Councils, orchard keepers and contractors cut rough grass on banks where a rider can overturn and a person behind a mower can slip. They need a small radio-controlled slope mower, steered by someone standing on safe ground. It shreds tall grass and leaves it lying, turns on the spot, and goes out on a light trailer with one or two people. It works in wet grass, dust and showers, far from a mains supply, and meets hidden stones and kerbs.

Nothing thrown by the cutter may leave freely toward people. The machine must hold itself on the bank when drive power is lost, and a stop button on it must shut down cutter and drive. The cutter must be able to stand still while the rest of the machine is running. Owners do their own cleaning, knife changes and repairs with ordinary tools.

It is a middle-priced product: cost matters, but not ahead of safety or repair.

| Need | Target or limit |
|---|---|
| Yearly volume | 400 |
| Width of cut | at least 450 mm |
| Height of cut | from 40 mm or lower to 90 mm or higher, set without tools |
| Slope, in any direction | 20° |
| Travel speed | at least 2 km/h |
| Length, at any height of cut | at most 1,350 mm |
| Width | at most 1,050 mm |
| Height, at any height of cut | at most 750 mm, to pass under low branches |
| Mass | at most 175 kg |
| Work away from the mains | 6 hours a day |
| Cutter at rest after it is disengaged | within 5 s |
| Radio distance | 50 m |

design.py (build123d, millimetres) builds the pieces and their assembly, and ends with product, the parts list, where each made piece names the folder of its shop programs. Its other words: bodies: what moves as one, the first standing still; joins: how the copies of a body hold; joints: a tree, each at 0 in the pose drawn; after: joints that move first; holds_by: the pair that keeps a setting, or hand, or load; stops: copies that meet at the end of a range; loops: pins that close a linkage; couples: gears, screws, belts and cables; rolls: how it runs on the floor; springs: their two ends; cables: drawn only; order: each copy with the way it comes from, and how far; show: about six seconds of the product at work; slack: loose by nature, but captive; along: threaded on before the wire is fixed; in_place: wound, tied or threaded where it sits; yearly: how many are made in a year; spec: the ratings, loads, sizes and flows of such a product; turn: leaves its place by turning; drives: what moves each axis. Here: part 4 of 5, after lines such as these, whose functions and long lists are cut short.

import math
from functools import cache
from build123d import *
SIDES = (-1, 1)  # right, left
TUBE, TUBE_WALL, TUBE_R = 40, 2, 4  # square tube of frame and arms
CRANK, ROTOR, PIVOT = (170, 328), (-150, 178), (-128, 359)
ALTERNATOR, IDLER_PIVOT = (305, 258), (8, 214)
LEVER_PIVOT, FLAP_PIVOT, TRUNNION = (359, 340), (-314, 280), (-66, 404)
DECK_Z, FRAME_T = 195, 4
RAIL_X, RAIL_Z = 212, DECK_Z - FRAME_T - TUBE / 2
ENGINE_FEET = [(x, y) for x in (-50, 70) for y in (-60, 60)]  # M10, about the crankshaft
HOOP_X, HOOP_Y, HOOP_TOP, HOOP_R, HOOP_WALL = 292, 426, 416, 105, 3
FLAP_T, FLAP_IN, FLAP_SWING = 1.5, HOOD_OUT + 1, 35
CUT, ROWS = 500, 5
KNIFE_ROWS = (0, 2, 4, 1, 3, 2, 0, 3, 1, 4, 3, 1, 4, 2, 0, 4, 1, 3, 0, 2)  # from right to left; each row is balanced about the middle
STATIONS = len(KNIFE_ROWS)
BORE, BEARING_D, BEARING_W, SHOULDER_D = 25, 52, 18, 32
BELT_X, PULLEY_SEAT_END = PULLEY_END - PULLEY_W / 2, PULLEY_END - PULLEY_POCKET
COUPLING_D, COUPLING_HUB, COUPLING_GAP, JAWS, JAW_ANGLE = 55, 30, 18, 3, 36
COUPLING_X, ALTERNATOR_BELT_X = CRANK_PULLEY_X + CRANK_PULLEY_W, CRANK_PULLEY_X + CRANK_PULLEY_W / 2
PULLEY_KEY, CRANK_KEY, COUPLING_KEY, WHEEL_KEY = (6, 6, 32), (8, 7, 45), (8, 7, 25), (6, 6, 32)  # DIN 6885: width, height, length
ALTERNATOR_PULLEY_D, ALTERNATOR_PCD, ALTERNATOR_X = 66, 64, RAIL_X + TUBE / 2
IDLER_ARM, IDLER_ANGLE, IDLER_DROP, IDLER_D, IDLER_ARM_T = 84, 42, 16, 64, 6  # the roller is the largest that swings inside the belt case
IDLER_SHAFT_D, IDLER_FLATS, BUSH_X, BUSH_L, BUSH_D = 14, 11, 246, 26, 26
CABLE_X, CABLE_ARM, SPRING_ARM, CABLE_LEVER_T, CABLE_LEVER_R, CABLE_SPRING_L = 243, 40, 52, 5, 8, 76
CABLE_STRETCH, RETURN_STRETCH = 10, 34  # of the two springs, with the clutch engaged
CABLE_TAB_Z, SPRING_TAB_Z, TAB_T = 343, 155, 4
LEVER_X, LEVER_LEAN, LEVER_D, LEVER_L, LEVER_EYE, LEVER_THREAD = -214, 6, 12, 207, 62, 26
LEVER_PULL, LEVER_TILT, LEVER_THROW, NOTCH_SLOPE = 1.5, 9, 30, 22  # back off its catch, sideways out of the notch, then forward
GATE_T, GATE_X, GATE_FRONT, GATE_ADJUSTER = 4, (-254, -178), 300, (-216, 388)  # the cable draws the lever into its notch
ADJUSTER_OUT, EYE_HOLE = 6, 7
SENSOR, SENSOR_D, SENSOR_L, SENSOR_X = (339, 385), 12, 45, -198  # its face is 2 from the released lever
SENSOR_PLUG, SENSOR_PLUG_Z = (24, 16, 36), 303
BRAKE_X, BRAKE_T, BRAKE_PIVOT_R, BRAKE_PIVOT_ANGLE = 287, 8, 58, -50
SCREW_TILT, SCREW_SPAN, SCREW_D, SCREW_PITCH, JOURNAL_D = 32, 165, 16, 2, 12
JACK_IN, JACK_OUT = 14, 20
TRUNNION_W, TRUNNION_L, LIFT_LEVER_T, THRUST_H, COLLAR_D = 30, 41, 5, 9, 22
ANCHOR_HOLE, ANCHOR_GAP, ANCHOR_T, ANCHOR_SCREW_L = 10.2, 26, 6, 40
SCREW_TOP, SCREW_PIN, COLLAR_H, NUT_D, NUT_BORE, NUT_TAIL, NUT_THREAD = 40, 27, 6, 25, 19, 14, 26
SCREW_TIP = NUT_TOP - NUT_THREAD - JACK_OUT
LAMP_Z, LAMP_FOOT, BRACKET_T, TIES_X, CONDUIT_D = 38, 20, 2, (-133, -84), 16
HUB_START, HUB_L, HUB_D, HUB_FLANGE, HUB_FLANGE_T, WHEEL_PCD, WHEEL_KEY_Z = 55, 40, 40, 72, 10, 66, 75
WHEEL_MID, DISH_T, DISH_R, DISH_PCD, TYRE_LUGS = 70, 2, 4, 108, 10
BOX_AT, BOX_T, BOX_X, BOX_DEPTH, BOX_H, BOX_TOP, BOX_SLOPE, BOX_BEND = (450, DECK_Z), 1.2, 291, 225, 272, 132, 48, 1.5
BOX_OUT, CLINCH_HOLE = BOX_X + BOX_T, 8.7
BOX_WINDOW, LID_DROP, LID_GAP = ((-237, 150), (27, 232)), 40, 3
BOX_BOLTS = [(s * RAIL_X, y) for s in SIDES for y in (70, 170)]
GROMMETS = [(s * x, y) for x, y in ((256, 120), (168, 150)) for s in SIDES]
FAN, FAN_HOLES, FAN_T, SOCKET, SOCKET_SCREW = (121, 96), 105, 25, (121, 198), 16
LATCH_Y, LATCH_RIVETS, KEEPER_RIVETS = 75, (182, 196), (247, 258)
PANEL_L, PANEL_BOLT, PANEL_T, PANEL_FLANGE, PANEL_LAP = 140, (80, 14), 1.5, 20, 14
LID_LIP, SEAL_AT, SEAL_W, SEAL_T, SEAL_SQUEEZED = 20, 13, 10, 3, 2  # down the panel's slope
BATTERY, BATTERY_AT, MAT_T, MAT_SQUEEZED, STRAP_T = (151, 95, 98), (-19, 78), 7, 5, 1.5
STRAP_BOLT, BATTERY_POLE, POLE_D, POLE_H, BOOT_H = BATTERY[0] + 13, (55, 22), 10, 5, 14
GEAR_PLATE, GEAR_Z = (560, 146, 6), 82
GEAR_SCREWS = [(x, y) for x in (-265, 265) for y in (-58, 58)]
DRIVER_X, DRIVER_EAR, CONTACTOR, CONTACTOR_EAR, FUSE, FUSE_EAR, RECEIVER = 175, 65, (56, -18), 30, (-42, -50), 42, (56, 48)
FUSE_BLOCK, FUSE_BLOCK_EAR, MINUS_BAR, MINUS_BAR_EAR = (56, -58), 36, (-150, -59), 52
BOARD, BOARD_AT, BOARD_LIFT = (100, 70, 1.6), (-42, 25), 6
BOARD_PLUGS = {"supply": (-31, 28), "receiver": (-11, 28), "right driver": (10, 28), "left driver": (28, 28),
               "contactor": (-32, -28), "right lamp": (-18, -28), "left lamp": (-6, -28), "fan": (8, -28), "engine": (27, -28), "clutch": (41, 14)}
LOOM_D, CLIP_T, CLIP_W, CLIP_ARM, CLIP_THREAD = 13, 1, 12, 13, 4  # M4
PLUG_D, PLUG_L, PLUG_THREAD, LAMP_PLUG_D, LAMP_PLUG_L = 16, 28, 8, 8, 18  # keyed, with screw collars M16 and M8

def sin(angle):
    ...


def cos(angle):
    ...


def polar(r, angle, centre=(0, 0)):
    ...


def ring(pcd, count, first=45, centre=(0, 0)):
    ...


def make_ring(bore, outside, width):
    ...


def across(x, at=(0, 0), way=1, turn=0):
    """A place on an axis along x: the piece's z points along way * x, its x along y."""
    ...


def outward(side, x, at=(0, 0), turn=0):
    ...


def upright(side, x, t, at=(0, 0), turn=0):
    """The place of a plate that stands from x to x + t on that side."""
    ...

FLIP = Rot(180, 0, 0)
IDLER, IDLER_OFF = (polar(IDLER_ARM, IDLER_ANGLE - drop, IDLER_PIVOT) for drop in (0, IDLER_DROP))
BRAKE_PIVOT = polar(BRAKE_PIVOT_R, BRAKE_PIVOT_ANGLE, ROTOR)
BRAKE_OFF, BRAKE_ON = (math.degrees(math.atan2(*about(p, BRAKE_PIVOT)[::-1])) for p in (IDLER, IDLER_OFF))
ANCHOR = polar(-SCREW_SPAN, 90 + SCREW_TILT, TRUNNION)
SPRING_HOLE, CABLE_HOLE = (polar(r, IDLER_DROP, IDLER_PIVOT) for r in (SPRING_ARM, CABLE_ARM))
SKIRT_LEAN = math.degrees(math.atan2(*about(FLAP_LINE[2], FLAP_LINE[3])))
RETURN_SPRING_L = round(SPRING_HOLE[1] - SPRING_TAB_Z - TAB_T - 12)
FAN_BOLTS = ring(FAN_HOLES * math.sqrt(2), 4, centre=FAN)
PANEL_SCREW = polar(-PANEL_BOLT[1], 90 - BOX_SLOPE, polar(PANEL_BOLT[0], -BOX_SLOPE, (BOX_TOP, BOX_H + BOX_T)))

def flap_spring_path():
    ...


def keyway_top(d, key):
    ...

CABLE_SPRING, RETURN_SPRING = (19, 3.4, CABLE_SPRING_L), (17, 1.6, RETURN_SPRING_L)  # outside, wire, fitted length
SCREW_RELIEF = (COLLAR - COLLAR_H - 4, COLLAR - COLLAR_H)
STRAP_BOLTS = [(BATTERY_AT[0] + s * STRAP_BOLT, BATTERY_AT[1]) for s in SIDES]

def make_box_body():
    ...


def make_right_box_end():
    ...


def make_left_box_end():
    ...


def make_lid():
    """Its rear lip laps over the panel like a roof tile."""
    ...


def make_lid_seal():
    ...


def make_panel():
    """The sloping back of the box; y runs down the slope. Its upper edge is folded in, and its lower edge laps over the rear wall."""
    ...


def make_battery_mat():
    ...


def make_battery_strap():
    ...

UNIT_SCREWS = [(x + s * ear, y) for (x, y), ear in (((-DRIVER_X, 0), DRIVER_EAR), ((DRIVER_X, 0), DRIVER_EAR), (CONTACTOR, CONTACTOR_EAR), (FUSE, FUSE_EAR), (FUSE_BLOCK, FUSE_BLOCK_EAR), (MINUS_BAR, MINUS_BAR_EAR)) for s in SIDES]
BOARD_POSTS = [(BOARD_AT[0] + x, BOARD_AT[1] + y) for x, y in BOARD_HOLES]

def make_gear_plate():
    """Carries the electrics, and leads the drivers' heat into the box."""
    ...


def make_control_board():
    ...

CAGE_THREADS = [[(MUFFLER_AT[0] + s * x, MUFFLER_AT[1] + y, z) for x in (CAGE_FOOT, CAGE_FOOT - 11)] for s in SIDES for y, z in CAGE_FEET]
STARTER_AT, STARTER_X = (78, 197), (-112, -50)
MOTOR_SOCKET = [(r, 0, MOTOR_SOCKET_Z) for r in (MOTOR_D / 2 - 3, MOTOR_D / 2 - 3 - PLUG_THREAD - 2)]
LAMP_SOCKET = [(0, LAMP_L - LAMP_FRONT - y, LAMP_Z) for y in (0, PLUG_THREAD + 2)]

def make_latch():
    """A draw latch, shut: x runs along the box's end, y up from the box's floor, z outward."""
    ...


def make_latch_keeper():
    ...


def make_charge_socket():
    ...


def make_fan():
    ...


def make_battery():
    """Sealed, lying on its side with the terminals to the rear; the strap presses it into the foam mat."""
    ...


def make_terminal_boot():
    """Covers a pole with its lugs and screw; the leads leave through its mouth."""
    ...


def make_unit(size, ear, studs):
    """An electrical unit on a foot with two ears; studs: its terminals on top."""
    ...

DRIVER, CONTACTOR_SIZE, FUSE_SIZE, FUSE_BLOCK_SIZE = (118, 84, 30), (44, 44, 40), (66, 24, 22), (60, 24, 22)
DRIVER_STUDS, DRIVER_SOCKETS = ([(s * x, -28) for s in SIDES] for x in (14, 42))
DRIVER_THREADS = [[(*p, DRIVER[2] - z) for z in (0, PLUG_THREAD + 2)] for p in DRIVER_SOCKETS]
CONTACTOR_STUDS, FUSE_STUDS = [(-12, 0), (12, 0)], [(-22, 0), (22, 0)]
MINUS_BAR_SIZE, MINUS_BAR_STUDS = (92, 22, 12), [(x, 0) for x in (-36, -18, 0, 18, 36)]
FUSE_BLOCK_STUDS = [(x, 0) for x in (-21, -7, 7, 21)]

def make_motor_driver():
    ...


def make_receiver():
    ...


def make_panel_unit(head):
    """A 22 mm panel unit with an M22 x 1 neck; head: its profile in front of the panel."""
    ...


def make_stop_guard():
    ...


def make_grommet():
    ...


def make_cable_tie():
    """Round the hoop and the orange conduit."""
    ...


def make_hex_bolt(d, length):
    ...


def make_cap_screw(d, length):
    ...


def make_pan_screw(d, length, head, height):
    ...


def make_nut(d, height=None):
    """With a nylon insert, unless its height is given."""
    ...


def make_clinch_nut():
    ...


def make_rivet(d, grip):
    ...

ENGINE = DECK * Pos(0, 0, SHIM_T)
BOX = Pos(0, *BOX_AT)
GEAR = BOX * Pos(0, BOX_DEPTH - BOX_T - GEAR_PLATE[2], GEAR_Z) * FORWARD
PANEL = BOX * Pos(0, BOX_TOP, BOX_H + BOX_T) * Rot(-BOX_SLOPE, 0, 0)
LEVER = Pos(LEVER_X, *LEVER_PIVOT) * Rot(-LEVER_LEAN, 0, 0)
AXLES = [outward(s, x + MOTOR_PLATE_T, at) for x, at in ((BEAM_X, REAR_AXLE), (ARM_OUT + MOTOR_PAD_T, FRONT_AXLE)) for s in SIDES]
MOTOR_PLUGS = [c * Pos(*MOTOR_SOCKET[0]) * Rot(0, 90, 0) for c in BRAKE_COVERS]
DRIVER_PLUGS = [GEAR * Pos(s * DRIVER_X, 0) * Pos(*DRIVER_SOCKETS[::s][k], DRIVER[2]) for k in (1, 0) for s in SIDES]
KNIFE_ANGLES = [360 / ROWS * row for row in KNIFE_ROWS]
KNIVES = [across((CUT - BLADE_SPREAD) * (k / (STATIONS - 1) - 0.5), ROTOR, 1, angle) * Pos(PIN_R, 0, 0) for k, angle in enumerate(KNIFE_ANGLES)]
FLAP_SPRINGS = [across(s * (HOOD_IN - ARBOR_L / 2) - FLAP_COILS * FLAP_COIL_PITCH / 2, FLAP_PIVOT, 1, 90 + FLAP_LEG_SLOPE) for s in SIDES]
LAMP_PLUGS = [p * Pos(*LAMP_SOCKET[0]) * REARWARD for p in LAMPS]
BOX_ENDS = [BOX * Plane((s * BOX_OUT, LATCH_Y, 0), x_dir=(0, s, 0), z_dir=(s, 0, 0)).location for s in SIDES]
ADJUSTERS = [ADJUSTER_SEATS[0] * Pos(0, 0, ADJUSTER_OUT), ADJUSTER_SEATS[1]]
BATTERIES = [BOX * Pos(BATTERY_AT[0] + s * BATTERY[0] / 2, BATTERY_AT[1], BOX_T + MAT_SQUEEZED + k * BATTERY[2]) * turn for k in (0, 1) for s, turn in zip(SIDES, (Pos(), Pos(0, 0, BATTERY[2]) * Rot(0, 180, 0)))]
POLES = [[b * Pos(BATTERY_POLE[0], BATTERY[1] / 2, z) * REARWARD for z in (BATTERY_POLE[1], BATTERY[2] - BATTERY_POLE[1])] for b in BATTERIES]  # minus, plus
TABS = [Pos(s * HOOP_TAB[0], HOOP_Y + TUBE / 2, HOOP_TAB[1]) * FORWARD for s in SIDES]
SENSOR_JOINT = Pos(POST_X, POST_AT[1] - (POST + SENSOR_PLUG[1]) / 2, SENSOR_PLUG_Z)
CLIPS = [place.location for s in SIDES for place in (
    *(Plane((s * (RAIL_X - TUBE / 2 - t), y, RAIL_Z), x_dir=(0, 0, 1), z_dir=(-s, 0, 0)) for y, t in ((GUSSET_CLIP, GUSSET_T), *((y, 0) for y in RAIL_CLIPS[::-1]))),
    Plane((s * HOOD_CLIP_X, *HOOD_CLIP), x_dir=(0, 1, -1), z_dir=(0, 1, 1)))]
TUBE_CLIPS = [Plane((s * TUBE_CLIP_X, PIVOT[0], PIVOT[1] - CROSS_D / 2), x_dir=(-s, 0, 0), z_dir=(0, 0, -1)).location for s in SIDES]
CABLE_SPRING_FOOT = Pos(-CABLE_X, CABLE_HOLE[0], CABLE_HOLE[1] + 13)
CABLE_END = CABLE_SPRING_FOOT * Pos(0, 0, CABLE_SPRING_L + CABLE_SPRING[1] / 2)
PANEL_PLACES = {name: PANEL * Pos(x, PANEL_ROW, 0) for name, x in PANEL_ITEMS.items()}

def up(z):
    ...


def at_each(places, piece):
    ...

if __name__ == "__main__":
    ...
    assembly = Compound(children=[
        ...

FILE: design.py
        *at_each([a * Pos(*p, WHEEL_MID + DISH_T) for a in AXLES for p in ring(DISH_PCD, 4, 0)], make_hex_bolt(8, 16)),  # Rim bolt
        *at_each([a * Pos(*p, WHEEL_MID - DISH_T) * FLIP for a in AXLES for p in ring(DISH_PCD, 4, 0)], make_nut(8)),  # Rim nut
        *at_each([a * Pos(*p, WHEEL_MID + DISH_T) for a in AXLES for p in ring(WHEEL_PCD, 4)], make_hex_bolt(10, 16)),  # Wheel bolt

        BOX * make_box_body(),  # Box body-1
        upright(-1, BOX_X, BOX_T, BOX_AT) * make_right_box_end(),  # Right box end-1
        upright(1, BOX_X, BOX_T, BOX_AT) * make_left_box_end(),  # Left box end-1
        *at_each([BOX * across(s * BOX_X, PANEL_SCREW, -s) for s in SIDES] + [BOX * Pos(*p) * FLIP for p in STRAP_BOLTS] + [p * up(-FRAME_T - BOX_T) * FLIP for p in TABS], make_clinch_nut()),  # Clinch nut
        *at_each([BOX * Pos(*p) for p in GROMMETS], make_grommet()),  # Grommet
        *at_each([BOX * Pos(*p, BOX_T) for p in BOX_BOLTS], make_hex_bolt(8, 55)),  # Box bolt
        *at_each([BOX * Pos(*p, -TUBE) * FLIP for p in BOX_BOLTS], make_nut(8)),  # Box nut
        *at_each(TABS, make_hex_bolt(6, 10)),  # Tab bolt
        *at_each([across(x, (HOOP_Y, HOOP_TOP - TUBE / 2)) for x in TIES_X], make_cable_tie()),  # Cable tie
        BOX * across(-BOX_X, FAN) * make_fan(),  # Fan-1
        *at_each([BOX * outward(-1, BOX_OUT, p) for p in FAN_BOLTS], make_pan_screw(4, 35, 8, 3.1)),  # Fan screw
        *at_each([BOX * across(FAN_T - BOX_X, p) for p in FAN_BOLTS], make_nut(4)),  # Fan nut
        BOX * outward(-1, BOX_OUT, SOCKET) * make_charge_socket(),  # Charge socket-1
        *at_each([BOX * outward(-1, BOX_OUT + 3, (SOCKET[0], SOCKET[1] + s * SOCKET_SCREW)) for s in SIDES], make_pan_screw(3.5, 9.5, 7, 2.6)),  # Socket screw
        GEAR * make_gear_plate(),  # Gear plate-1
        *at_each([GEAR * Pos(*p, -GEAR_PLATE[2] - BOX_T) * FLIP for p in GEAR_SCREWS], make_pan_screw(6, 8, 10.5, 3.3)),  # Gear plate screw
        *at_each([GEAR * Pos(s * DRIVER_X, 0) for s in SIDES], make_motor_driver()),  # Motor driver
        GEAR * Pos(*CONTACTOR) * make_unit(CONTACTOR_SIZE, CONTACTOR_EAR, CONTACTOR_STUDS),  # Contactor-1
        GEAR * Pos(*FUSE) * make_unit(FUSE_SIZE, FUSE_EAR, FUSE_STUDS),  # Main fuse-1
        GEAR * Pos(*FUSE_BLOCK) * make_unit(FUSE_BLOCK_SIZE, FUSE_BLOCK_EAR, FUSE_BLOCK_STUDS),  # Fuse block-1
        GEAR * Pos(*MINUS_BAR) * make_unit(MINUS_BAR_SIZE, MINUS_BAR_EAR, MINUS_BAR_STUDS),  # Minus bar-1
        *at_each([GEAR * Pos(*p, 3) for p in UNIT_SCREWS], make_pan_screw(4, 8, 8, 3.1)),  # Unit screw
        GEAR * Pos(*RECEIVER) * make_receiver(),  # Receiver-1
        *at_each([GEAR * Pos(*p, -GEAR_PLATE[2]) for p in BOARD_POSTS], make_ring(3, 4.2, BOARD_LIFT + GEAR_PLATE[2])),  # Standoff
        GEAR * Pos(*BOARD_AT, BOARD_LIFT) * make_control_board(),  # Control board-1
        *at_each([GEAR * Pos(*p, BOARD_LIFT + BOARD[2]) for p in BOARD_POSTS], make_pan_screw(3, 6, 5.6, 2.4)),  # Board screw
        BOX * Pos(*BATTERY_AT, BOX_T) * make_battery_mat(),  # Battery mat-1
        *at_each(BATTERIES, make_battery()),  # Battery
        *at_each([p for pair in POLES for p in pair], make_terminal_boot()),  # Terminal boot
        BOX * Pos(*BATTERY_AT, BOX_T) * make_battery_strap(),  # Battery strap-1
        *at_each([BOX * Pos(*p, BOX_T + STRAP_T) for p in STRAP_BOLTS], make_cap_screw(6, 8)),  # Strap screw
        PANEL * make_panel(),  # Panel-1
        *at_each([BOX * outward(s, BOX_OUT + PANEL_T, PANEL_SCREW) for s in SIDES], make_hex_bolt(6, 8)),  # Panel bolt
        PANEL_PLACES["stop"] * make_stop_guard(),  # Stop guard-1
        PANEL_PLACES["stop"] * make_panel_unit([(29, 2), (29, 12), (16, 12), (16, 19), (40, 19), (40, 28, 5)]),  # Stop button-1
        PANEL_PLACES["key"] * make_panel_unit([(29, 0), (29, 10, 2), (12, 10), (12, 13)]),  # Key switch-1
        PANEL_PLACES["meter"] * make_panel_unit([(31, 0), (31, 12, 2)]),  # Voltmeter-1
        PANEL_PLACES["aerial"] * make_panel_unit([(48, 0), (46, 16, 8)]),  # Aerial-1
        *at_each([p * up(-PANEL_T) * FLIP for p in PANEL_PLACES.values()], make_nut(22, 5)),  # Panel nut
        BOX * make_lid(),  # Lid-1
        PANEL * Pos(0, SEAL_AT, SEAL_SQUEEZED - SEAL_T) * make_lid_seal(),  # Lid seal-1
        *at_each(BOX_ENDS, make_latch_keeper()),  # Latch keeper
        *at_each(BOX_ENDS, make_latch()),  # Latch
        *at_each([e * Pos(0, y, z) for ys, z in ((KEEPER_RIVETS, LID_GAP + 2 * BOX_T), (LATCH_RIVETS, BOX_T)) for e in BOX_ENDS for y in ys], make_rivet(3, 2 * BOX_T)),  # Latch rivet
    ])


# ---- The product

BLUE, GREY, ZINC, BLACK = "#3a5ce0 paint", "#b0b1b5 paint", "zinc steel", "black plastic"
S235, S355, DC01, C45 = "mild steel S235", "structural steel S355", "steel DC01", "steel C45"
RIGHT, LEFT, FRONT, REAR, ABOVE, BELOW = [-1, 0, 0], [1, 0, 0], [0, -1, 0], [0, 1, 0], [0, 0, 1], [0, 0, -1]
OUT = {1: RIGHT, 2: LEFT, 3: RIGHT, 4: LEFT}  # by a copy's number: odd ones are on the right
IN = {1: LEFT, 2: RIGHT, 3: LEFT, 4: RIGHT}
WHEELS = {1: "right rear wheel", 2: "left rear wheel", 3: "right front wheel", 4: "left front wheel"}
SCREW_AXIS, PANEL_OUT = [0, -sin(SCREW_TILT), cos(SCREW_TILT)], [0, sin(BOX_SLOPE), cos(BOX_SLOPE)]
LEVER_WAY, SKIRT_OUT = [0, sin(LEVER_LEAN), cos(LEVER_LEAN)], [0, -cos(SKIRT_LEAN), sin(SKIRT_LEAN)]
ENGINE_UNIT = "petrol engine, four-stroke motor of 270 cm3, 6.2 kW 3600 rpm with 24 V starter, start and run relays, tank, muffler and oil-bath air cleaner"
GEARMOTOR = "flange wheel drive: flat brushless gear motor 24 V 250 W, planetary 60:1, with spring brake and Hall sensors, 90 x 131"
JAW_COUPLING = "jaw coupling 55 x 78, 60 N m, keyed bores 25, with its polyurethane spider"
ALTERNATOR_UNIT = "permanent-magnet alternator 28 V 1000 W with regulator and pulley"
LAMP_UNIT = "LED spot lamp 24 V 10 W"


def made(material, finish, names):
    return {name: {"folder": name.lower().replace(" ", "_"), "material": material, "finish": finish} for name in names.split(", ")}


def standard(sizes):
    return {name: {"bought": size, "finish": ZINC} for name, size in sizes.items()}


def bought(what, material, finish, grams, *threads):
    return {"bought": what, "material": material, "finish": finish, "grams": grams, **({"threads": list(threads)} if threads else {})}


def thread(male, d, start, end, pitch=None):
    return {"male": male, "d": d, "pitch": pitch or {6: 1, 8: 1.25, 10: 1.5, 16: 1.5}[d], "from": list(start), "to": list(end)}


def one(names, *numbers):
    """The copies with these numbers (1, if none is given) of each piece named."""
    return [f"{name}-{k}" for name in names.split(", ") for k in numbers or (1,)]


def share(name, each, *units):
    """The copies of a piece that belong to these units, each of which has so many."""
    return [f"{name}-{each * (unit - 1) + k + 1}" for unit in units for k in range(each)]


def join(how, first, others):
    return [[first, other, how] for other in others]


def put(copies, way, travel=60):
    return {"put": [copies] if isinstance(copies, str) else copies, "from": list(way), "travel": travel}


def moved(copies, *path):
    return {"put": [copies] if isinstance(copies, str) else copies, "path": list(path)}


def both_sides(name, each=1, travel=60, ways=OUT):
    return [put(share(name, each, k), ways[k], travel) for k in (1, 2)]


def group(name, steps):
    return {"group": name, "steps": [{"put": steps[:1]}, *steps[1:]]}


def against(way):
    return [-v for v in way]


def hinge(name, on, moves, at, x=0, **more):
    return {"name": name, "type": "hinge", "on": on, "moves": moves, "at": [x, *at], "axis": [1, 0, 0], **more}


def radial(station):
    return [0, cos(KNIFE_ANGLES[station - 1]), sin(KNIFE_ANGLES[station - 1])]


def spot(place, *point):
    """Where a point of a placed piece lies in the machine."""
    return [round(v, 2) for v in (place * Pos(*point)).position]


def cable(d, finish, *points):
    """Each point is (x, y, z), with the name of its body in front if that isn't the frame."""
    points = [p if isinstance(p[0], str) else ("frame", *p) for p in points]
    places = [Vector(*p[1:]) for p in points]
    legs = [(b - a).normalized() for a, b in zip(places, places[1:])]
    ways = [(a + b).normalized() for a, b in zip(legs[:1] + legs, legs + legs[-1:])]
    return {"d": d, "finish": finish, "through": [[p[0], list(p[1:]), [round(v, 3) for v in way]] for p, way in zip(points, ways)]}


KNIFE_NUMBERS = range(1, STATIONS + 1)
ROW_STATIONS = [[k for k in KNIFE_NUMBERS if KNIFE_ROWS[k - 1] == row] for row in range(ROWS)]
ENGINE_PARTS = one("Engine block, Crankshaft, Fan cover, Fuel tank, Fuel cap, Muffler, Muffler cage, Air cleaner, Oil bowl, Intake elbow, Starter")
END_PARTS = ("End washer", "Lock washer", "End bolt")
PANEL_THREAD = thread(True, 22, (0, 0, 0), (0, 0, -14), 1)
HEIGHT_THREAD = {"Height screw": thread(True, SCREW_D, (0, 0, SCREW_RELIEF[0]), (0, 0, SCREW_TIP), SCREW_PITCH), "Height nut": thread(False, SCREW_D, (0, 0, 0), (0, 0, -NUT_THREAD), SCREW_PITCH)}


def arm_angle(travel):
    """How far the arms swing down when the height screw comes this far out of its nut."""
    lever, base = math.dist(PIVOT, TRUNNION), math.dist(PIVOT, ANCHOR)
    start, end = (math.acos((lever ** 2 + base ** 2 - span ** 2) / (2 * lever * base)) for span in (SCREW_SPAN, SCREW_SPAN + travel))
    return round(math.degrees(end - start), 2)


ARM_RANGE, HANDWHEEL_RANGE = [arm_angle(v) for v in (-JACK_IN, JACK_OUT)], [360 * v / SCREW_PITCH for v in (-JACK_IN, JACK_OUT)]


def eye_distance(turn, tilt):
    """From the cable's eye on the clutch lever to the adjuster's mouth."""
    lever = Pos(LEVER_X, *LEVER_PIVOT) * Rot(0, tilt, 0) * Rot(turn - LEVER_LEAN, 0, 0)
    return math.dist(spot(lever, 0, -LEVER_D / 2 - EYE_HOLE, LEVER_EYE), spot(ADJUSTERS[0], 0, 0, -12))


CABLE_STROKE = round(eye_distance(0, 0) - eye_distance(LEVER_THROW, LEVER_TILT), 1)
# The cable's end moves until its spring is shut and the brake is on; the rest of the stroke is slack, for the lining's wear and the belts' take-up
CABLE_TRAVEL = min(CABLE_STROKE, round(CABLE_STRETCH + CABLE_ARM * sin(IDLER_DROP), 1))


def plug(name):
    """The foot of a keyed plug on the control board, and the place where its lead has risen clear."""
    return [spot(GEAR * Pos(*BOARD_AT), *BOARD_PLUGS[name], BOARD_LIFT + BOARD[2] + z) for z in (0, 24)]


def stud(at, size, point):
    return spot(GEAR, at[0] + point[0], at[1] + point[1], size[2] + 6)


def driver(side, k):
    """From the box's middle outward: plus, minus."""
    return stud((side * DRIVER_X, 0), DRIVER, DRIVER_STUDS[::side][k])


def pole(battery, plus):
    """A battery's pole, and the place where its lead has left the boot."""
    return [spot(POLES[battery - 1][plus], 0, 0, z) for z in (POLE_H, BOOT_H + 2)]


def lead(place, length, body="frame"):
    """The tail of a round plug, and the place where its lead has left it straight."""
    return [(body, *spot(place, 0, 0, z)) for z in (length, length + 8)]


def loom(side):
    """From the box's inner grommet along the rail, through its clips, and over the hood to the clip under the cross tube."""
    count = len(CLIPS) // 2
    eyes = [[spot(clip, -CLIP_ARM, y, LOOM_D / 2 + CLIP_T) for y in (-CLIP_W, CLIP_W)] for clip in CLIPS[count:] + TUBE_CLIPS[1:]]
    along, over, under = sorted((p for eye in eyes[:-2] for p in eye), key=lambda p: -p[1]), sorted(eyes[-2]), sorted(eyes[-1], key=lambda p: -p[1])
    x, y = GROMMETS[3][0], BOX_AT[0] + GROMMETS[3][1]
    return mirrored(side, (x, y, 208), (x, y - 2, 188), (172, 578, 164), (178, 535, 158), (181, 480, 157.5), *along[:2], (181, 350, 157.5), *along[2:], (183, 62, 159), (174, 38, 184), (156, 10, 232),
                    (150, -24, 270), (164, -47, 288), *over, (234, -57, 303), (254, -66, 326), (268, -92, 335), *(("arms", *p) for p in under))


def tail(name):
    return spot(PANEL_PLACES[name], 0, 0, -38)


def mirrored(side, *points):
    return [(*p[:-3], side * p[-3], *p[-2:]) for p in points]


FUSE_IN, FUSE_OUT = (stud(FUSE, FUSE_SIZE, p) for p in FUSE_STUDS)
CONTACT_IN, CONTACT_OUT = (stud(CONTACTOR, CONTACTOR_SIZE, p) for p in CONTACTOR_STUDS)
BRANCHES_IN, ALTERNATOR_FUSE, SOCKET_FUSE, CONTROL_FUSE = (stud(FUSE_BLOCK, FUSE_BLOCK_SIZE, p) for p in FUSE_BLOCK_STUDS)
MINUS = [stud(MINUS_BAR, MINUS_BAR_SIZE, p) for p in MINUS_BAR_STUDS]
RED, DARK, SIGNAL, ORANGE = "red rubber", "black rubber", "grey rubber", "#f06a1e plastic"
SHEATH = [spot(ADJUSTERS[0], 0, 0, 22), (-219, 232, 392), (-234, 150, 410), (-241, 94, 412), (-243, 57, 396), spot(ADJUSTERS[1], 0, 0, 22)]

# Supply rails
#   24 V, main fuse 100 A: four 12 V 12 Ah batteries (two in series, two strings); the minus bar is bonded to the frame, and every load has a return of its own.
#   24 V, 60 A, switched: main fuse, contactor, two dual drivers (30 A peak a motor). Each motor's cable carries three phases, the Hall sensors and the brake's coil.
#   24 V, 50 A, starter: main fuse, orange conduit, the engine's start relay.
#   Charging, through the fuse block: alternator 28 V, 36 A (fuse 50 A); charge socket 10 A (fuse 15 A).
#   24 V, 3 A, control: fuse block (5 A), key switch, stop button, control board. The stop button takes this rail away: the contactor drops,
#     the drivers go dead, the spring brakes close, and the engine's run relay earths the ignition.
#   5 V, 0.1 A: the board's regulator, for its controller and the receiver.
# Board outputs, low side: contactor coil 0.25 A, two lamps 0.4 A each, fan 0.13 A, engine start and run relays 0.15 A each; speed pulses to each driver.
# Start interlock: the start relay is fed through the clutch sensor, which conducts only while the lever is released. The controller reads the sensor too,
#   and until then keeps a stopped engine's ignition earthed, so that the recoil grip doesn't start it either.
CABLES = [
    # Clutch cable: wire, sheath and its bent steel guide
    cable(1.6, "steel", ("clutch lever", *spot(LEVER, 0, -LEVER_D / 2 - 9.1, LEVER_EYE)), spot(ADJUSTERS[0], 0, 0, -14), spot(ADJUSTERS[0], 0, 0, -8), spot(ADJUSTERS[0], 0, 0, 16), *SHEATH,
          spot(ADJUSTERS[1], 0, 0, 16), spot(ADJUSTERS[1], 0, 0, -8), spot(ADJUSTERS[1], 0, 0, -14), ("cable end", *spot(CABLE_END, 0, 0, 16))),
    cable(6, DARK, *SHEATH[:4]),
    cable(6, ZINC, *SHEATH[3:]),
    cable(CABLE_SPRING[1], "steel", ("cable end", *spot(CABLE_END, 0, 0, 3)), ("idler arm", -CABLE_X, *polar(2.6, 90, CABLE_HOLE))),
    # Batteries, fuse, contactor and drivers: 10 mm2
    *[cable(6, RED, *pole(k, True), (BATTERY_AT[0], 606, pole(k, True)[0][2]), *pole(k + 1, False)[::-1]) for k in (1, 3)],
    cable(6, RED, *pole(2, True), (-12, 608, 214), (-54, 620, 214), FUSE_IN),
    cable(6, RED, *pole(4, True), (-10, 612, 304), (-58, 616, 256), FUSE_IN),
    cable(6, DARK, *pole(1, False), (-62, 606, 222), (-108, 626, 216), MINUS[4]),
    cable(6, DARK, *pole(3, False), (-62, 602, 300), (-98, 606, 246), (-112, 630, 224), MINUS[4]),
    cable(6, RED, FUSE_OUT, (-8, 614, 231), (26, 604, 250), CONTACT_IN),
    cable(6, RED, CONTACT_OUT, (88, 604, 262), (132, 612, 270), (158, 618, 256), driver(1, 0)),
    cable(6, RED, CONTACT_OUT, (64, 610, 266), (40, 606, 282), (-120, 616, 282), (-156, 618, 260), driver(-1, 0)),
    cable(6, DARK, MINUS[0], (-188, 626, 222), (-190, 618, 240), driver(-1, 1)),
    cable(6, DARK, MINUS[3], (-110, 624, 206), (0, 626, 203), (140, 624, 208), (186, 618, 232), driver(1, 1)),
    cable(6, DARK, MINUS[0], (-196, 630, 216), (-RAIL_X, BOX_AT[0] + BOX_BOLTS[1][1], 201.5)),  # earth to the frame
    cable(6, RED, FUSE_OUT, (-10, 626, 221), (24, 626, 217), BRANCHES_IN),
    # Starter, alternator and charge socket
    cable(6, DARK, spot(ENGINE, -30, 82, 60), (-42, 330, 246), (-112, 410, 238), (-180, 462, 234), (-192, 520, 232), (-192, 584, 228), (-176, 624, 216), MINUS[1]),
    cable(CONDUIT_D, ORANGE, FUSE_OUT, (-36, 610, 246), (-100, 600, 300), (-176, 600, 325), (-212, 550, 312), (-208, 480, 292), (-192, 422, 290), (-165, 391, 330), (-161, 393, 374),
          *((x, HOOP_Y - (TUBE + CONDUIT_D) / 2 - 1, 400) for x in (TIES_X[0] - 10, *TIES_X, TIES_X[1] + 10)), (-52, 360, 412), (-60, 305, 426), spot(ENGINE, STARTER_X[1] - 14, STARTER_AT[0] + 6, STARTER_AT[1] + 34)),
    cable(6, RED, (-208, ALTERNATOR[0] + 52, ALTERNATOR[1]), (-198, 385, 255), (-196, 450, 250), (-215, 500, 255), (-212, 565, 272), (-175, 600, 274), (-60, 602, 246), (30, 612, 236), ALTERNATOR_FUSE),
    cable(6, DARK, (-194, ALTERNATOR[0] + 52, ALTERNATOR[1]), (-187, 385, 251), (-186, 450, 246), (-203, 500, 247), (-202, 565, 250), (-184, 606, 234), (-154, 628, 222), MINUS[2]),
    cable(3, RED, spot(BOX * outward(-1, BOX_OUT, SOCKET), 0, 4, -20), (-240, 575, 385), (-200, 596, 345), (-90, 616, 262), (36, 612, 232), SOCKET_FUSE),
    cable(3, DARK, spot(BOX * outward(-1, BOX_OUT, SOCKET), 0, -4, -20), (-242, 580, 378), (-204, 604, 335), (-190, 614, 274), driver(-1, 1)),
    # Wheel motors and lamps, plugged at both ends; the front ones share a braided sleeve as far as the cross tube
    *[cable(8, DARK, *lead(DRIVER_PLUGS[k], PLUG_L), *mirrored(s, (228, 584, 242), (250, 572, 218), (256, 570, 194), (257, 560, 164), (257, 530, 143)), *lead(MOTOR_PLUGS[k], PLUG_L)[::-1]) for k, s in enumerate(SIDES)],
    *[cable(8, DARK, *lead(DRIVER_PLUGS[k], PLUG_L), *mirrored(s, (146, 588, 242), (164, 596, 226)), *loom(s),
            *mirrored(s, ("arms", 275, -180, 324), ("arms", 278, -240, 295), ("arms", 279, -288, 254)), *lead(MOTOR_PLUGS[k], PLUG_L, "arms")[::-1]) for k, s in enumerate(SIDES, 2)],
    *[cable(4, DARK, *plug(name), *mirrored(s, (100, 608, 288), (156, 602, 272), (168, 601, 236)), *loom(s),
            *mirrored(s, ("arms", 273, -158, 346), ("arms", 280, -172, 376), ("arms", 298, -186, 393)), *lead(place, LAMP_PLUG_L, "arms")[::-1]) for s, name, place in zip(SIDES, ("right lamp", "left lamp"), LAMP_PLUGS)],
    *[cable(LOOM_D, DARK, *loom(s)) for s in SIDES],
    # Clutch sensor, by way of the plug on the post
    cable(4, DARK, *lead(across(SENSOR_X, SENSOR), SENSOR_L), (-134, 346, 364), (-156, 362, 312), (-198, 366, 274), (-220, 368, 271), spot(SENSOR_JOINT, 0, 0, -SENSOR_PLUG[2] / 2)),
    cable(5, ORANGE, spot(SENSOR_JOINT, -8, 0, SENSOR_PLUG[2] / 2), (-234, 368, 342), (-226, 371, 357), (-210, 372, 358), (-199, 382, 344), (-204, 420, 320), (-222, 470, 314), (-226, 550, 330), (-190, 608, 342), (-60, 606, 346), *plug("clutch")[::-1]),
    # Control circuit
    cable(3, RED, CONTROL_FUSE, (74, 610, 236), (-20, 604, 300), (-66, 602, 348), tail("key")),
    cable(3, RED, tail("key"), (-40, 599, 374), (30, 599, 374), tail("stop")),
    cable(3, RED, tail("stop"), (20, 606, 358), *plug("supply")[::-1]),
    cable(3, DARK, *plug("supply"), (-130, 620, 306), (-182, 616, 270), driver(-1, 1)),
    cable(3, RED, tail("key"), (-85, 592, 372), (-128, 592, 372), tail("meter")),
    cable(3, DARK, tail("meter"), (-160, 598, 360), (-186, 612, 276), driver(-1, 1)),
    cable(3, SIGNAL, tail("aerial"), (170, 598, 366), (100, 632, 340), spot(GEAR, RECEIVER[0] + 12, RECEIVER[1], 15)),
    cable(4, SIGNAL, *plug("receiver"), (10, 624, 328), spot(GEAR, RECEIVER[0] - 12, RECEIVER[1], 15)),
    *[cable(4, SIGNAL, *plug(name), (s * 95, 622, 324), spot(GEAR, s * (DRIVER_X - 55), 34, DRIVER[2])) for s, name in zip(SIDES, ("right driver", "left driver"))],
    cable(4, SIGNAL, *plug("contactor"), (-20, 616, 290), (36, 614, 280), spot(GEAR, CONTACTOR[0], CONTACTOR[1] + 16, CONTACTOR_SIZE[2])),
    cable(3, SIGNAL, *plug("fan"), (-110, 616, 296), (-235, 608, 325), (FAN_T - BOX_X, 618, 334)),
    cable(5, SIGNAL, *plug("engine"), (-90, 604, 268), (-190, 590, 290), (-225, 520, 280), (-200, 450, 268), (-120, 385, 320), (-30, 320, 375), spot(ENGINE, -10, 108, 190)),
]


product = {
    "name": "Radio-controlled four-wheel flail mower",
    "yearly": 400,
    "pieces": {
        **made(S235, BLUE, "Hood, Right side plate, Left side plate, Cross member, Rail, Axle beam, Box bearer, Engine deck, Rear motor plate, Hoop, Hoop tab, Post, Alternator plate, Anchor lug, Pedestal, Idler bush, Bearing seat"),
        **made(S235, BLUE, "Gusset, Bearing stand, Brake stud, Belt keeper"),
        **made(S235, GREY, "Skid, Slot filler, Flap, Flap cheek, Guard flange, Shaft guard, Arm, Nose, Bumper, Front motor plate, Motor pad, Tube collar, Lamp boss, Guard rim, Guard foot, Guard spacer, Trunnion, Nut tube"),
        **made(S355, GREY, "Cross tube, Lift lever"),
        **made(S355, BLUE, "Hood rib"),
        "Bearer sleeve": {"folder": "lamp_boss", "material": S235, "finish": BLUE},
        **made(DC01, GREY, "Belt case, Guard sheet, Box body, Right box end, Left box end, Lid, Panel"),
        **made(DC01, "#1746b4 paint", "Rim half"),
        **made(S235, "black paint", "Rotor tube, Rotor disc, Lug, Belt guard, Belt cover, Block cover, Battery strap"),
        **made(S355, "black paint", "Drive stub, Idle stub, Shear bar"),
        **made(C45, "blackened steel", "Blade, Knife bush, Cross shaft"),
        **made(C45, ZINC, "Crank pulley, Drive pulley, Rotor pulley"),
        **made(S235, ZINC, "Curtain strip, Bearing cover, End washer, Stop washer, Cable lever, Idler arm, Brake lever, Spring arbor, Lever boss, Lever spacer, Cable eye, Hub flange, Lamp bracket"),
        **made(S355, ZINC, "Idler shaft, Idler stud, Idler roller, Hub, Lever rod"),
        **made("aluminium 6061-T6", "aluminium", "Bearing housing"),
        **made("aluminium 5052-H32", "aluminium", "Gear plate, Bearing cap"),
        **made("acetal (POM)", BLACK, "Pivot block"),
        **made("rubber EPDM", "black rubber", "Curtain, Skirt"),
        **made("foam", "black rubber", "Battery mat, Lid seal"),
        **made("spring steel", ZINC, "Cable spring, Return spring, Flap spring"),
        **made("FR4", "green", "Control board"),
        **{name: {**made(*((C45, ZINC) if t["male"] else ("phosphor bronze", "bronze")), name)[name], "threads": [t]} for name, t in HEIGHT_THREAD.items()},
        "Cable tab": {**made(S235, BLUE, "Cable tab")["Cable tab"], "threads": [thread(False, 6, (0, 0, TAB_T), (0, 0, 0))]},
        "Gate": {**made(S235, BLUE, "Gate")["Gate"], "threads": [thread(False, 6, *((GATE_ADJUSTER[0] - LEVER_X, GATE_FRONT - LEVER_PIVOT[0] + y, GATE_ADJUSTER[1] - LEVER_PIVOT[1]) for y in (0, GATE_T)))]},

        **standard({
            "Shear bar bolt": "ISO4017 M6x10", "Skid bolt": "ISO4017 M6x16", "Skid nut": "ISO7040 M6", "Flap nut": "ISO4035 M6", "Engine washer": "ISO7089 M10", "Alternator washer": "ISO7089 M8",
            "Belt guard nut": "CLINCH M6", "Belt guard bolt": "ISO4017 M6x12", "Lever screw": "ISO4762 M10x55", "Stop screw": "ISO4762 M6x12", "Fan nut": "ISO10511 M4",
            "Curtain bolt": "ISO4017 M6x16", "Curtain nut": "ISO7040 M6", "Knife rivet": "RIVET 5x6", "Knife bolt": "ISO4017 M10x30",
            "Knife nut": "ISO7040 M10", "Housing screw": "ISO4017 M8x20", "Cap bolt": "ISO4017 M8x25", "Stand bolt": "ISO4017 M8x16", "Engine bolt": "ISO4017 M10x25", "Cage screw": "ISO4017 M6x8", "Set screw": "ISO4026 M8x8",
            "End bolt": "ISO4017 M8x20", "Alternator bolt": "ISO4017 M8x20", "Guard screw": "ISO4762 M5x10", "Case screw": "ISO4762 M4x6", "Idler nut": "ISO7040 M10",
            "Idler washer": "ISO7089 M8", "Idler screw": "ISO4762 M8x16", "Handle nut": "ISO4035 M10", "Lever nut": "ISO7040 M10", "Adjuster nut": "ISO4035 M6",
            "Block screw": "ISO4762 M8x90", "Foot bolt": "ISO4017 M8x65", "Foot nut": "ISO7040 M8", "Lamp bolt": "ISO4017 M8x55", "Lamp nut": "ISO7040 M8", "Lamp screw": "ISO7380 M6x10",
            "Anchor washer": "ISO7089 M10", "Anchor nut": "ISO7040 M8", "Motor screw": "ISO4762 M8x16", "Rim bolt": "ISO4017 M8x16", "Rim nut": "ISO7040 M8",
            "Wheel bolt": "ISO4017 M10x16", "Clinch nut": "CLINCH M6", "Box bolt": "ISO4017 M8x55", "Box nut": "ISO7040 M8", "Tab bolt": "ISO4017 M6x10",
            "Fan screw": "ISO7045 M4x35", "Socket screw": "TAPPING 3.5x9.5", "Gear plate screw": "ISO7380 M6x8", "Unit screw": "ISO7045 M4x8", "Standoff": "STANDOFF M3x12", "Board screw": "ISO7045 M3x6",
            "Strap screw": "ISO4762 M6x8", "Panel bolt": "ISO4017 M6x8", "Latch rivet": "RIVET 3x2.4", "Clip screw": "ISO7045 M4x8"}),
        "Engine block": bought(ENGINE_UNIT, "aluminium", "aluminium", 10500, *(thread(False, 10, (*p, 0), (*p, 22)) for p in ENGINE_FEET)),
        "Crankshaft": bought(ENGINE_UNIT, "steel", "steel", 3200),
        "Fan cover": bought(ENGINE_UNIT, "steel", "black paint", 4300),
        "Fuel tank": bought(ENGINE_UNIT, "steel", "#17171a paint", 1900),
        "Fuel cap": bought(ENGINE_UNIT, "steel", "chrome", 100),
        "Muffler": bought(ENGINE_UNIT, "steel", "#1f1d1d paint", 1400),
        "Muffler cage": bought(ENGINE_UNIT, "steel", "black paint", 450, *(thread(False, 6, *ends) for ends in CAGE_THREADS)),
        "Air cleaner": bought(ENGINE_UNIT, "PP", "#26272b plastic", 600),
        "Oil bowl": bought(ENGINE_UNIT, "PP", "#9097b0 plastic", 130),
        "Intake elbow": bought(ENGINE_UNIT, "PP", BLACK, 120),
        "Starter": bought(ENGINE_UNIT, "steel", ZINC, 1000),
        "Wheel motor": bought(GEARMOTOR, "steel", "black paint", 1200),
        "Brake cover": bought(GEARMOTOR, "steel", "aluminium", 650, thread(False, PLUG_D, *MOTOR_SOCKET)),
        "Gear head": bought(GEARMOTOR, "steel", "aluminium", 2050),
        "Wheel shaft": bought(GEARMOTOR, "steel", "steel", 280, thread(False, 8, (0, 0, HUB_START + HUB_L - 1), (0, 0, HUB_START + HUB_L - 21))),
        "Tyre": bought("solid rubber lug tyre 280 x 94 for a split rim", "rubber NR", "black rubber", 3600),
        "Alternator": bought(ALTERNATOR_UNIT, "aluminium", "aluminium", 2000, *(thread(False, 8, (*p, 0), (*p, 16)) for p in ring(ALTERNATOR_PCD, 3, 90))),
        "Alternator rotor": bought(ALTERNATOR_UNIT, "steel", ZINC, 1000),
        "Cutter belt": bought("wrapped clutch V-belt LA-41 with aramid cord, 12.7 x 7, for a back idler; one of a matched pair", "rubber CR", "black rubber", 85),
        "Coupling": bought(JAW_COUPLING, "aluminium", "aluminium", 170, thread(False, 8, (COUPLING_D / 2, 0, COUPLING_HUB / 2), (keyway_top(BORE, COUPLING_KEY), 0, COUPLING_HUB / 2))),
        "Coupling spider": bought(JAW_COUPLING, "TPU", "#c0281e plastic", 18),
        "Engine shim": bought("shim washer 10.5 x 30, chosen from 0.2 to 3 thick", "steel", ZINC, 5),
        "Brake lining": bought("moulded brake lining 8 x 3, for a drum of 90", "phenolic", "#5a4632 plastic", 2),
        "Brake screw": bought("shoulder screw DIN 923 M8x8", "steel", ZINC, 14, thread(True, 8, (0, 0, -BRAKE_T - 0.2), (0, 0, -BRAKE_T - 11.2))),
        "Clutch sensor": bought("inductive sensor M12 x 1, range 4, PNP normally open, 24 V 200 mA, IP67", "brass", "nickel", 25, thread(True, SENSOR_D, (0, 0, SENSOR_L - 8), (0, 0, 0), 1)),
        "Sensor nut": bought("thin nut M12 x 1", "brass", "nickel", 4, thread(False, SENSOR_D, (0, 0, 0), (0, 0, 4), 1)),
        "Sensor plug": bought("sealed 3-pole connector, 24 V 5 A", "PA6", "#a8a8a4 plastic", 12),
        "Motor plug": bought("keyed hybrid plug M16, IP67, 3 poles of 30 A and 7 for signals", "PA6", BLACK, 20, thread(True, PLUG_D, (0, 0, 0), (0, 0, -PLUG_THREAD))),
        "Lamp plug": bought("keyed plug M8, IP67, 2 poles", "PA6", BLACK, 4, thread(True, LAMP_PLUG_D, (0, 0, 0), (0, 0, -PLUG_THREAD), 1)),
        "Loom clip": bought("P-clip 13", "PA6", BLACK, 2),
        "Post tie": bought("cable tie 200 x 4.8", "PA6", BLACK, 1),
        "Terminal boot": bought("insulating boot for an M5 battery terminal", "rubber EPDM", "black rubber", 3),
        "Minus bar": bought("bus bar 150 A with five M6 studs", "PA6", BLACK, 70),
        "Alternator belt": bought("link V-belt, A section, 523 long", "TPU", "black rubber", 70),
        "Inner ring": bought("self-aligning ball bearing 2205-2RS", "steel", "steel", 55),
        "Outer ring": bought("self-aligning ball bearing 2205-2RS", "steel", "steel", 105),
        "Idler inner ring": bought("ball bearing 6001-2RS", "steel", "steel", 7),
        "Idler outer ring": bought("ball bearing 6001-2RS", "steel", "steel", 15),
        "Lock washer": bought("wedge-lock washer pair M8", "steel", ZINC, 2),
        "Wheel key": bought("parallel key DIN 6885 A 6x6x32", "steel", "steel", 9),
        "Pulley key": bought("parallel key DIN 6885 A 6x6x32", "steel", "steel", 9),
        "Coupling key": bought("parallel key DIN 6885 A 8x7x25", "steel", "steel", 10),
        "Crank key": bought("parallel key DIN 6885 A 8x7x45", "steel", "steel", 19),
        "Idler liner": bought("wrapped plain bush 14x16x25", "bronze", "bronze", 9),
        "Thrust housing ring": bought("thrust ball bearing 51101", "steel", "steel", 11),
        "Thrust shaft ring": bought("thrust ball bearing 51101", "steel", "steel", 11),
        "Flap screw": bought("shoulder screw DIN 923 M6x3", "steel", ZINC, 5, thread(True, 6, (0, 0, -3), (0, 0, -12))),
        "Trunnion screw": bought("shoulder screw DIN 923 M8x6", "steel", ZINC, 13, thread(True, 8, (0, 0, -6), (0, 0, -17))),
        "Anchor screw": bought("shoulder screw ISO 7379 10x40 M8", "steel", ZINC, 38, thread(True, 8, (0, 0, -ANCHOR_SCREW_L), (0, 0, -ANCHOR_SCREW_L - 13))),
        "Handwheel pin": bought("slotted spring pin ISO 8752 4x24", "spring steel", "blackened steel", 1.5),
        "Lever ball": bought("spherical plain bearing GE 10", "steel", "steel", 7),
        "Lever race": bought("spherical plain bearing GE 10", "steel", "steel", 5),
        "Cable end": bought("swaged eye for a 1.6 mm Bowden cable", "steel", ZINC, 2),
        "Handwheel": bought("spoked handwheel DIN 950 100 mm, bore 12", "aluminium", "chrome", 170),
        "T-handle": bought("T-handle 70 mm M10", "PA6", BLACK, 35, thread(False, 10, (0, 0, 0), (0, 0, 22))),
        "Cable adjuster": bought("Bowden cable adjuster M6", "steel", ZINC, 8, thread(True, 6, (0, 0, 10), (0, 0, -12))),
        "Lamp": bought(LAMP_UNIT, "aluminium", "#1c2426 paint", 170, thread(False, 6, (0, 0, LAMP_FOOT), (0, 0, LAMP_FOOT + 10)), thread(False, LAMP_PLUG_D, *LAMP_SOCKET, 1)),
        "Lamp lens": bought(LAMP_UNIT, "glass", "clear", 15),
        "Cross tube plug": bought("tube plug 32", "TPE", BLACK, 5),
        "Bumper plug": bought("tube plug 25", "TPE", "#b0b1b5 plastic", 3),
        "Arm plug": bought("tube plug 40 x 40 x 2.5", "TPE", BLACK, 8),
        "Nose plug": bought("tube plug 40 x 40 x 2", "TPE", BLACK, 8),
        "Latch": bought("draw latch 60 mm", "stainless steel", "stainless steel", 35),
        "Latch keeper": bought("keeper for a draw latch", "stainless steel", "stainless steel", 6),
        "Cable tie": bought("cable tie 250 x 4.8", "PA6", BLACK, 1),
        "Grommet": bought("rubber grommet 32", "rubber EPDM", "black rubber", 4),
        "Charge socket": bought("charging socket 24 V 10 A with cap", "PA6", BLACK, 20),
        "Fan": bought("fan 120 mm 24 V 3 W", "PBT", BLACK, 160),
        "Battery": bought("sealed lead-acid battery 12 V 12 Ah with M5 terminals", "ABS", "#202024 plastic", 3500),
        "Motor driver": bought("dual brushless motor driver 24 V 2 x 30 A with brake outputs", "aluminium", "black anodised aluminium", 380, *(thread(False, PLUG_D, *ends) for ends in DRIVER_THREADS)),
        "Contactor": bought("contactor 100 A, coil 24 V", "PA6", BLACK, 220),
        "Main fuse": bought("bolt-down fuse 100 A in its holder", "PA6", "#b02020 plastic", 60),
        "Fuse block": bought("fuse block with bolt-down fuses of 50, 15 and 5 A", "PA6", "#b02020 plastic", 70),
        "Receiver": bought("radio receiver 2.4 GHz, 6 channels, 5 V", "ABS", BLACK, 15),
        "Stop guard": bought("guard collar for a 22 mm stop button", "ABS", "#f0d020 plastic", 15),
        "Stop button": bought("emergency stop button 22 mm, normally closed, 24 V 10 A", "PA6", "#d02020 plastic", 45, PANEL_THREAD),
        "Key switch": bought("key switch 22 mm 24 V 10 A", "zinc", "chrome", 60, PANEL_THREAD),
        "Voltmeter": bought("panel voltmeter 22 mm 6 to 60 V", "PC", BLACK, 20, PANEL_THREAD),
        "Aerial": bought("puck aerial 2.4 GHz", "ABS", BLACK, 40, PANEL_THREAD),
        "Panel nut": bought("panel nut M22 x 1", "brass", "nickel", 8, thread(False, 22, (0, 0, 0), (0, 0, 5), 1)),
    },
    "bodies": {
        "frame": ["Hood-1"],
        **{name: one("Wheel shaft, Wheel key, Hub, Hub flange, Tyre, End washer, Lock washer, End bolt", k) + share("Rim half", 2, k) + [c for n in ("Rim bolt", "Rim nut", "Wheel bolt") for c in share(n, 4, k)] for k, name in WHEELS.items()},
        "arms": one("Cross tube, Bumper, Guard rim, Guard sheet")
        + one("Arm, Nose, Front motor plate, Motor pad, Lamp plug, Lift lever, Tube collar, Lamp boss, Cross tube plug, Arm plug, Nose plug, Bumper plug, Guard foot, Lamp, Lamp lens, Lamp bracket, Lamp screw, Lamp bolt, Lamp nut", 1, 2)
        + one("Guard spacer, Foot bolt, Foot nut", 1, 2, 3, 4) + one("Wheel motor, Brake cover, Gear head, Motor plug", 3, 4) + share("Motor screw", 4, 3, 4) + one("Loom clip, Clip screw", 11, 12),
        "height nut": one("Height nut, Nut tube"),
        "height screw": one("Height screw, Handwheel, Handwheel pin, Thrust shaft ring, Stop washer, Stop screw"),
        "trunnion": one("Trunnion, Thrust housing ring") + one("Trunnion screw", 1, 2),
        "crankshaft": one("Crankshaft, Crank pulley, Crank key, Coupling spider, Coupling key, Cross shaft, Drive pulley") + one("Coupling, Set screw", 1, 2) + one("Inner ring", 3, 4) + ["Pulley key-2"] + one("End washer, Lock washer, End bolt", 6),
        "rotor": one("Rotor tube, Drive stub, Idle stub, Rotor pulley, Pulley key") + one("Inner ring, Rotor disc", 1, 2) + one("End washer, Lock washer, End bolt", 5) + share("Lug", 2, *KNIFE_NUMBERS) + one("Knife bush, Knife bolt, Knife nut", *KNIFE_NUMBERS),
        **{f"knife {k}": share("Blade", 2, k) + one("Knife rivet", k) for k in KNIFE_NUMBERS},
        "alternator": one("Alternator rotor"),
        "idler arm": one("Idler shaft, Cable lever, Idler arm, Idler nut, Idler stud, Idler washer, Idler screw") + one("Idler inner ring", 1, 2),
        "idler": one("Idler roller") + one("Idler outer ring", 1, 2),
        "clutch lever": one("Lever boss, Lever race, Lever rod, Cable eye, T-handle, Handle nut"),
        "cable end": one("Cable end"),
        "flap": one("Flap, Skirt") + one("Flap cheek", 1, 2) + ["Curtain strip-2"] + one("Curtain bolt, Curtain nut", 5, 6, 7, 8),
        "rotor brake": one("Brake lever, Brake lining"),
    },
    "joins": [
        # Screws in tapped holes go in with threadlocker, which isn't listed
        # MIG welds; the rotor is welded in a jig, its seats are ground between centres, and it is spin-balanced with washers welded into its ends
        *join("weld", "Hood-1", one("Right side plate, Left side plate, Cross member") + one("Hood rib, Pedestal", 1, 2)),
        *join("weld", "Cross member-1", one("Right side plate, Left side plate") + one("Rail", 1, 2)),
        *[j for k in (1, 2) for j in join("weld", f"Hood rib-{k}", one("Pedestal", 1, 2)) + join("weld", f"Box bearer-{k}", share("Bearer sleeve", 2, k))],
        *join("weld", "Axle beam-1", one("Rail, Box bearer, Rear motor plate", 1, 2) + one("Hoop, Post")),
        *join("weld", "Engine deck-1", one("Rail", 1, 2)),
        *[j for k in (1, 2) for gusset in share("Gusset", 2, k) for j in join("weld", gusset, one("Rail, Box bearer", k) + one("Axle beam"))],
        *join("weld", "Hoop-1", one("Hoop tab", 1, 2) + one("Gate")),
        *join("weld", "Post-1", one("Gate")),
        *join("weld", "Rail-1", one("Anchor lug", 1, 2) + ["Alternator plate-1", "Bearing stand-1", "Cable tab-2"]),
        *join("weld", "Right side plate-1", one("Cable tab, Idler bush, Brake stud") + one("Belt keeper", 1, 2) + one("Bearing seat", 1, 3)), ["Left side plate-1", "Bearing seat-2", "weld"],
        *join("weld", "Flap-1", one("Flap cheek", 1, 2)), *[[f"Skid-{k}", f"Slot filler-{k}", "weld"] for k in (1, 2)],
        ["Drive stub-1", "Rotor disc-1", "weld"], ["Idle stub-1", "Rotor disc-2", "weld"],
        *join("weld", "Rotor tube-1", one("Rotor disc", 1, 2) + share("Lug", 2, *KNIFE_NUMBERS)),
        *join("weld", "Cross tube-1", one("Arm, Lift lever, Tube collar", 1, 2)),
        *[j for k in (1, 2) for j in join("weld", f"Arm-{k}", one("Nose, Front motor plate, Lamp boss", k) + share("Guard spacer", 2, k)) + join("weld", f"Nose-{k}", ["Bumper-1", f"Front motor plate-{k}"])],
        *[[f"Front motor plate-{k}", f"Motor pad-{k}", "weld"] for k in (1, 2)],
        *join("weld", "Guard rim-1", one("Guard sheet") + one("Guard foot", 1, 2)),
        *[[f"Hub-{k}", f"Hub flange-{k}", "weld"] for k in WHEELS],
        *join("weld", "Box body-1", one("Right box end, Left box end")),
        *join("weld", "Lever rod-1", one("Lever boss, Cable eye")),
        ["Shaft guard-1", "Guard flange-1", "weld"], *join("weld", "Idler arm-1", one("Idler shaft, Idler stud")),
        ["Nut tube-1", "Height nut-1", "solder"],  # silver-brazed by torch, before the tube is painted
        # Bearings, plugs and clinch parts
        *[[f"Inner ring-{k}", shaft, "press"] for k, shaft in enumerate(one("Drive stub, Idle stub, Cross shaft, Cross shaft"), 1)],
        *join("press", "Idler roller-1", one("Idler outer ring", 1, 2)),
        ["Idler bush-1", "Idler liner-1", "press"], ["Lever boss-1", "Lever race-1", "press"], ["Height screw-1", "Handwheel pin-1", "press"],
        *[[f"{plug}-{k}", tube, "press"] for k in (1, 2) for plug, tube in (("Cross tube plug", "Cross tube-1"), ("Bumper plug", "Bumper-1"), ("Arm plug", f"Arm-{k}"), ("Nose plug", f"Nose-{k}"))],
        *[[f"Clinch nut-{k}", sheet, "press"] for k, sheet in enumerate(one("Right box end, Left box end") + 4 * one("Box body"), 1)],
        *join("press", "Belt guard-1", one("Belt guard nut", 1, 2)), *join("press", "Belt cover-1", one("Belt guard nut", 3, 4)),
        *[j for k in (1, 2, 3, 4) for j in join("press", f"Battery-{k}", share("Terminal boot", 2, k))],
        *join("press", "Gear plate-1", one("Standoff", 1, 2, 3, 4)),
        ["Receiver-1", "Gear plate-1", "glue"],  # double-sided foam tape
        ["Battery mat-1", "Box body-1", "glue"], ["Lid seal-1", "Lid-1", "glue"], ["Brake lining-1", "Brake lever-1", "glue"],
        *[[f"Lamp lens-{k}", f"Lamp-{k}", "glue"] for k in (1, 2)],
        *join("tie", "Hoop-1", one("Cable tie", 1, 2)), *join("tie", "Post tie-1", one("Post, Sensor plug")),
    ],
    "joints": [
        *[hinge(name, "frame" if k < 3 else "arms", name, spot(AXLES[k - 1])[1:], spot(AXLES[k - 1], 0, 0, WHEEL_MID)[0]) for k, name in WHEELS.items()],
        hinge("height", "frame", "arms", PIVOT, range=ARM_RANGE, holds_by=["Height screw-1", "Height nut-1"]),
        hinge("anchor", "frame", "height nut", ANCHOR, -RAIL_X),
        {"name": "handwheel", "type": "screw", "on": "height nut", "moves": "height screw", "at": [-RAIL_X, *TRUNNION], "axis": SCREW_AXIS, "pitch": SCREW_PITCH, "range": HANDWHEEL_RANGE},
        {"name": "thrust bearing", "type": "hinge", "on": "height screw", "moves": "trunnion", "at": [-RAIL_X, *TRUNNION], "axis": SCREW_AXIS},
        hinge("engine", "frame", "crankshaft", CRANK),
        hinge("rotor", "frame", "rotor", ROTOR),
        *[hinge(f"knife {k}", "rotor", f"knife {k}", spot(KNIVES[k - 1])[1:], spot(KNIVES[k - 1])[0], slack=True) for k in KNIFE_NUMBERS],
        hinge("alternator", "frame", "alternator", ALTERNATOR, -ALTERNATOR_BELT_X),
        {"name": "clutch", "type": "ball", "on": "frame", "moves": "clutch lever", "at": [LEVER_X, *LEVER_PIVOT], "axis": [1, 0, 0],
         "range": {"tilt": [-1.5, 1.5], "lean": [-LEVER_TILT, 0], "turn": [-LEVER_PULL, LEVER_THROW]}, "after": {"clutch.turn": -LEVER_PULL, "clutch.lean": -LEVER_TILT}, "holds_by": ["Lever rod-1", "Gate-1"]},
        {"name": "cable end", "type": "slide", "on": "frame", "moves": "cable end", "at": spot(CABLE_SPRING_FOOT, 0, 0, CABLE_SPRING_L), "axis": ABOVE, "range": [-CABLE_TRAVEL, LEVER_PULL], "slack": True},
        hinge("idler arm", "frame", "idler arm", IDLER_PIVOT, -BUSH_X, range=[-IDLER_DROP, LEVER_PULL]),
        hinge("idler", "idler arm", "idler", IDLER, -BELT_X),
        hinge("rotor brake", "frame", "rotor brake", BRAKE_PIVOT, -BRAKE_X - BRAKE_T / 2, range=[BRAKE_ON - BRAKE_OFF, 0.6]),
        hinge("flap", "frame", "flap", FLAP_PIVOT, range=[0, FLAP_SWING], holds_by="load"),  # grass pushes it inward against its springs
    ],
    "loops": [
        {"between": ["trunnion", "arms"], "at": [-RAIL_X + (TRUNNION_L + LIFT_LEVER_T + 1) / 2, *TRUNNION], "axis": [1, 0, 0]},
        {"between": ["rotor brake", "idler arm"], "type": "slot", "at": [-BRAKE_X - BRAKE_T / 2, *IDLER], "axis": [1, 0, 0], "along": [0, cos(BRAKE_OFF), sin(BRAKE_OFF)]},
    ],
    "stops": [
        *[{"joint": "handwheel", "at": at, "between": [copy, "Height nut-1"]} for at, copy in zip(HANDWHEEL_RANGE, one("Height screw, Stop washer"))],
        *[{"joint": "flap", "at": at, "between": ["Flap cheek-1", "Flap screw-2"]} for at in (0, FLAP_SWING)],
        {"joint": "rotor brake", "at": BRAKE_ON - BRAKE_OFF, "between": ["Brake lining-1", "Rotor pulley-1"]},
    ],
    "couples": [
        {"follows": "rotor", "drive": "engine", "between": ["Rotor pulley-1", "Drive pulley-1"], "belt": "Cutter belt-1"},
        {"follows": "alternator", "drive": "engine", "between": ["Alternator rotor-1", "Crank pulley-1"], "belt": "Alternator belt-1"},
        {"follows": "idler", "drive": "engine", "between": ["Idler roller-1", "Drive pulley-1"], "belt": "Cutter belt-2", "crossed": True},
        {"follows": "cable end", "drive": "clutch.turn", "ratio": -CABLE_TRAVEL / LEVER_THROW, "cable": True},
        {"follows": "idler arm", "drive": "cable end", "ratio": IDLER_DROP / CABLE_TRAVEL, "cable": True},
    ],
    "springs": [
        {"copy": "Cable spring-1", "from": ["idler arm", spot(CABLE_SPRING_FOOT)], "to": ["cable end", spot(CABLE_SPRING_FOOT, 0, 0, CABLE_SPRING_L)]},
        {"copy": "Return spring-1", "from": ["frame", [-CABLE_X, SPRING_HOLE[0], SPRING_TAB_Z + TAB_T]], "to": ["idler arm", [-CABLE_X, SPRING_HOLE[0], SPRING_TAB_Z + TAB_T + RETURN_SPRING_L]]},
        *[{"copy": f"Flap spring-{k}", "from": ["frame", spot(place, *(flap_spring_path()[0] @ 0))], "to": ["flap", spot(place, *(flap_spring_path()[2] @ 1))]} for k, place in enumerate(FLAP_SPRINGS, 1)],
    ],
    "drives": [
        *[{"joint": name, "by": one("Gear head, Wheel shaft", k), "rated": 40, "peak": 80, "speed": 300, "brake": True} for k, name in WHEELS.items()],
        {"joint": "engine", "by": one("Engine block, Crankshaft"), "rated": 16.4, "peak": 18, "speed": 21600},
    ],
    "rolls": {"along": FRONT, "wheels": [[name, f"Tyre-{k}"] for k, name in WHEELS.items()]},
    "cables": CABLES,
    "order": [
        group("frame", [
            "Hood-1", put("Right side plate-1", RIGHT), put("Left side plate-1", LEFT), put(one("Pedestal", 1, 2), ABOVE), put(one("Hood rib", 1, 2), ABOVE), put("Cross member-1", REAR), put("Cable tab-1", ABOVE), put("Idler bush-1", RIGHT),
            put(one("Bearing seat", 1, 3) + one("Belt keeper", 1, 2) + one("Brake stud"), RIGHT), put("Bearing seat-2", LEFT),
            put(one("Rail", 1, 2), REAR), put("Cable tab-2", BELOW), put("Anchor lug-1", ABOVE), put("Anchor lug-2", ABOVE), put("Engine deck-1", ABOVE), put("Bearing stand-1", ABOVE), put("Alternator plate-1", RIGHT),
            put("Axle beam-1", REAR), *both_sides("Rear motor plate"), put(one("Box bearer", 1, 2), REAR), put(one("Bearer sleeve", 1, 2, 3, 4), ABOVE), put(one("Gusset", 1, 2, 3, 4), BELOW),
            put("Hoop-1", ABOVE), put(one("Hoop tab", 1, 2), REAR), put("Post-1", ABOVE), put("Gate-1", ABOVE, 120)]),
        {"put": ["@frame"]},
        *[put(copies, way, 25) for name in ("Loom clip", "Clip screw") for copies, way in ((one(name, 1, 2, 3, 4), LEFT), (one(name, 6, 7, 8, 9), RIGHT), (one(name, 5, 10), [0, cos(45), sin(45)]))],
        put("Idler liner-1", RIGHT), put("Shear bar-1", BELOW, 260), put(one("Shear bar bolt", 1, 2, 3, 4), ABOVE),
        put("Curtain-1", BELOW), put("Curtain strip-1", BELOW), put(one("Curtain bolt", 1, 2, 3, 4), REAR, 25), put(one("Curtain nut", 1, 2, 3, 4), FRONT, 25),

        *[group(f"knife {k}", [f"Blade-{2 * k - 1}", put(f"Blade-{2 * k}", LEFT, 30), put(f"Knife rivet-{k}", LEFT, 20), put(f"Knife bush-{k}", LEFT, 20)]) for k in KNIFE_NUMBERS],
        *[group(f"rotor end {k}", [f"Rotor disc-{k}", put(stub, OUT[k])]) for k, stub in enumerate(one("Drive stub, Idle stub"), 1)],
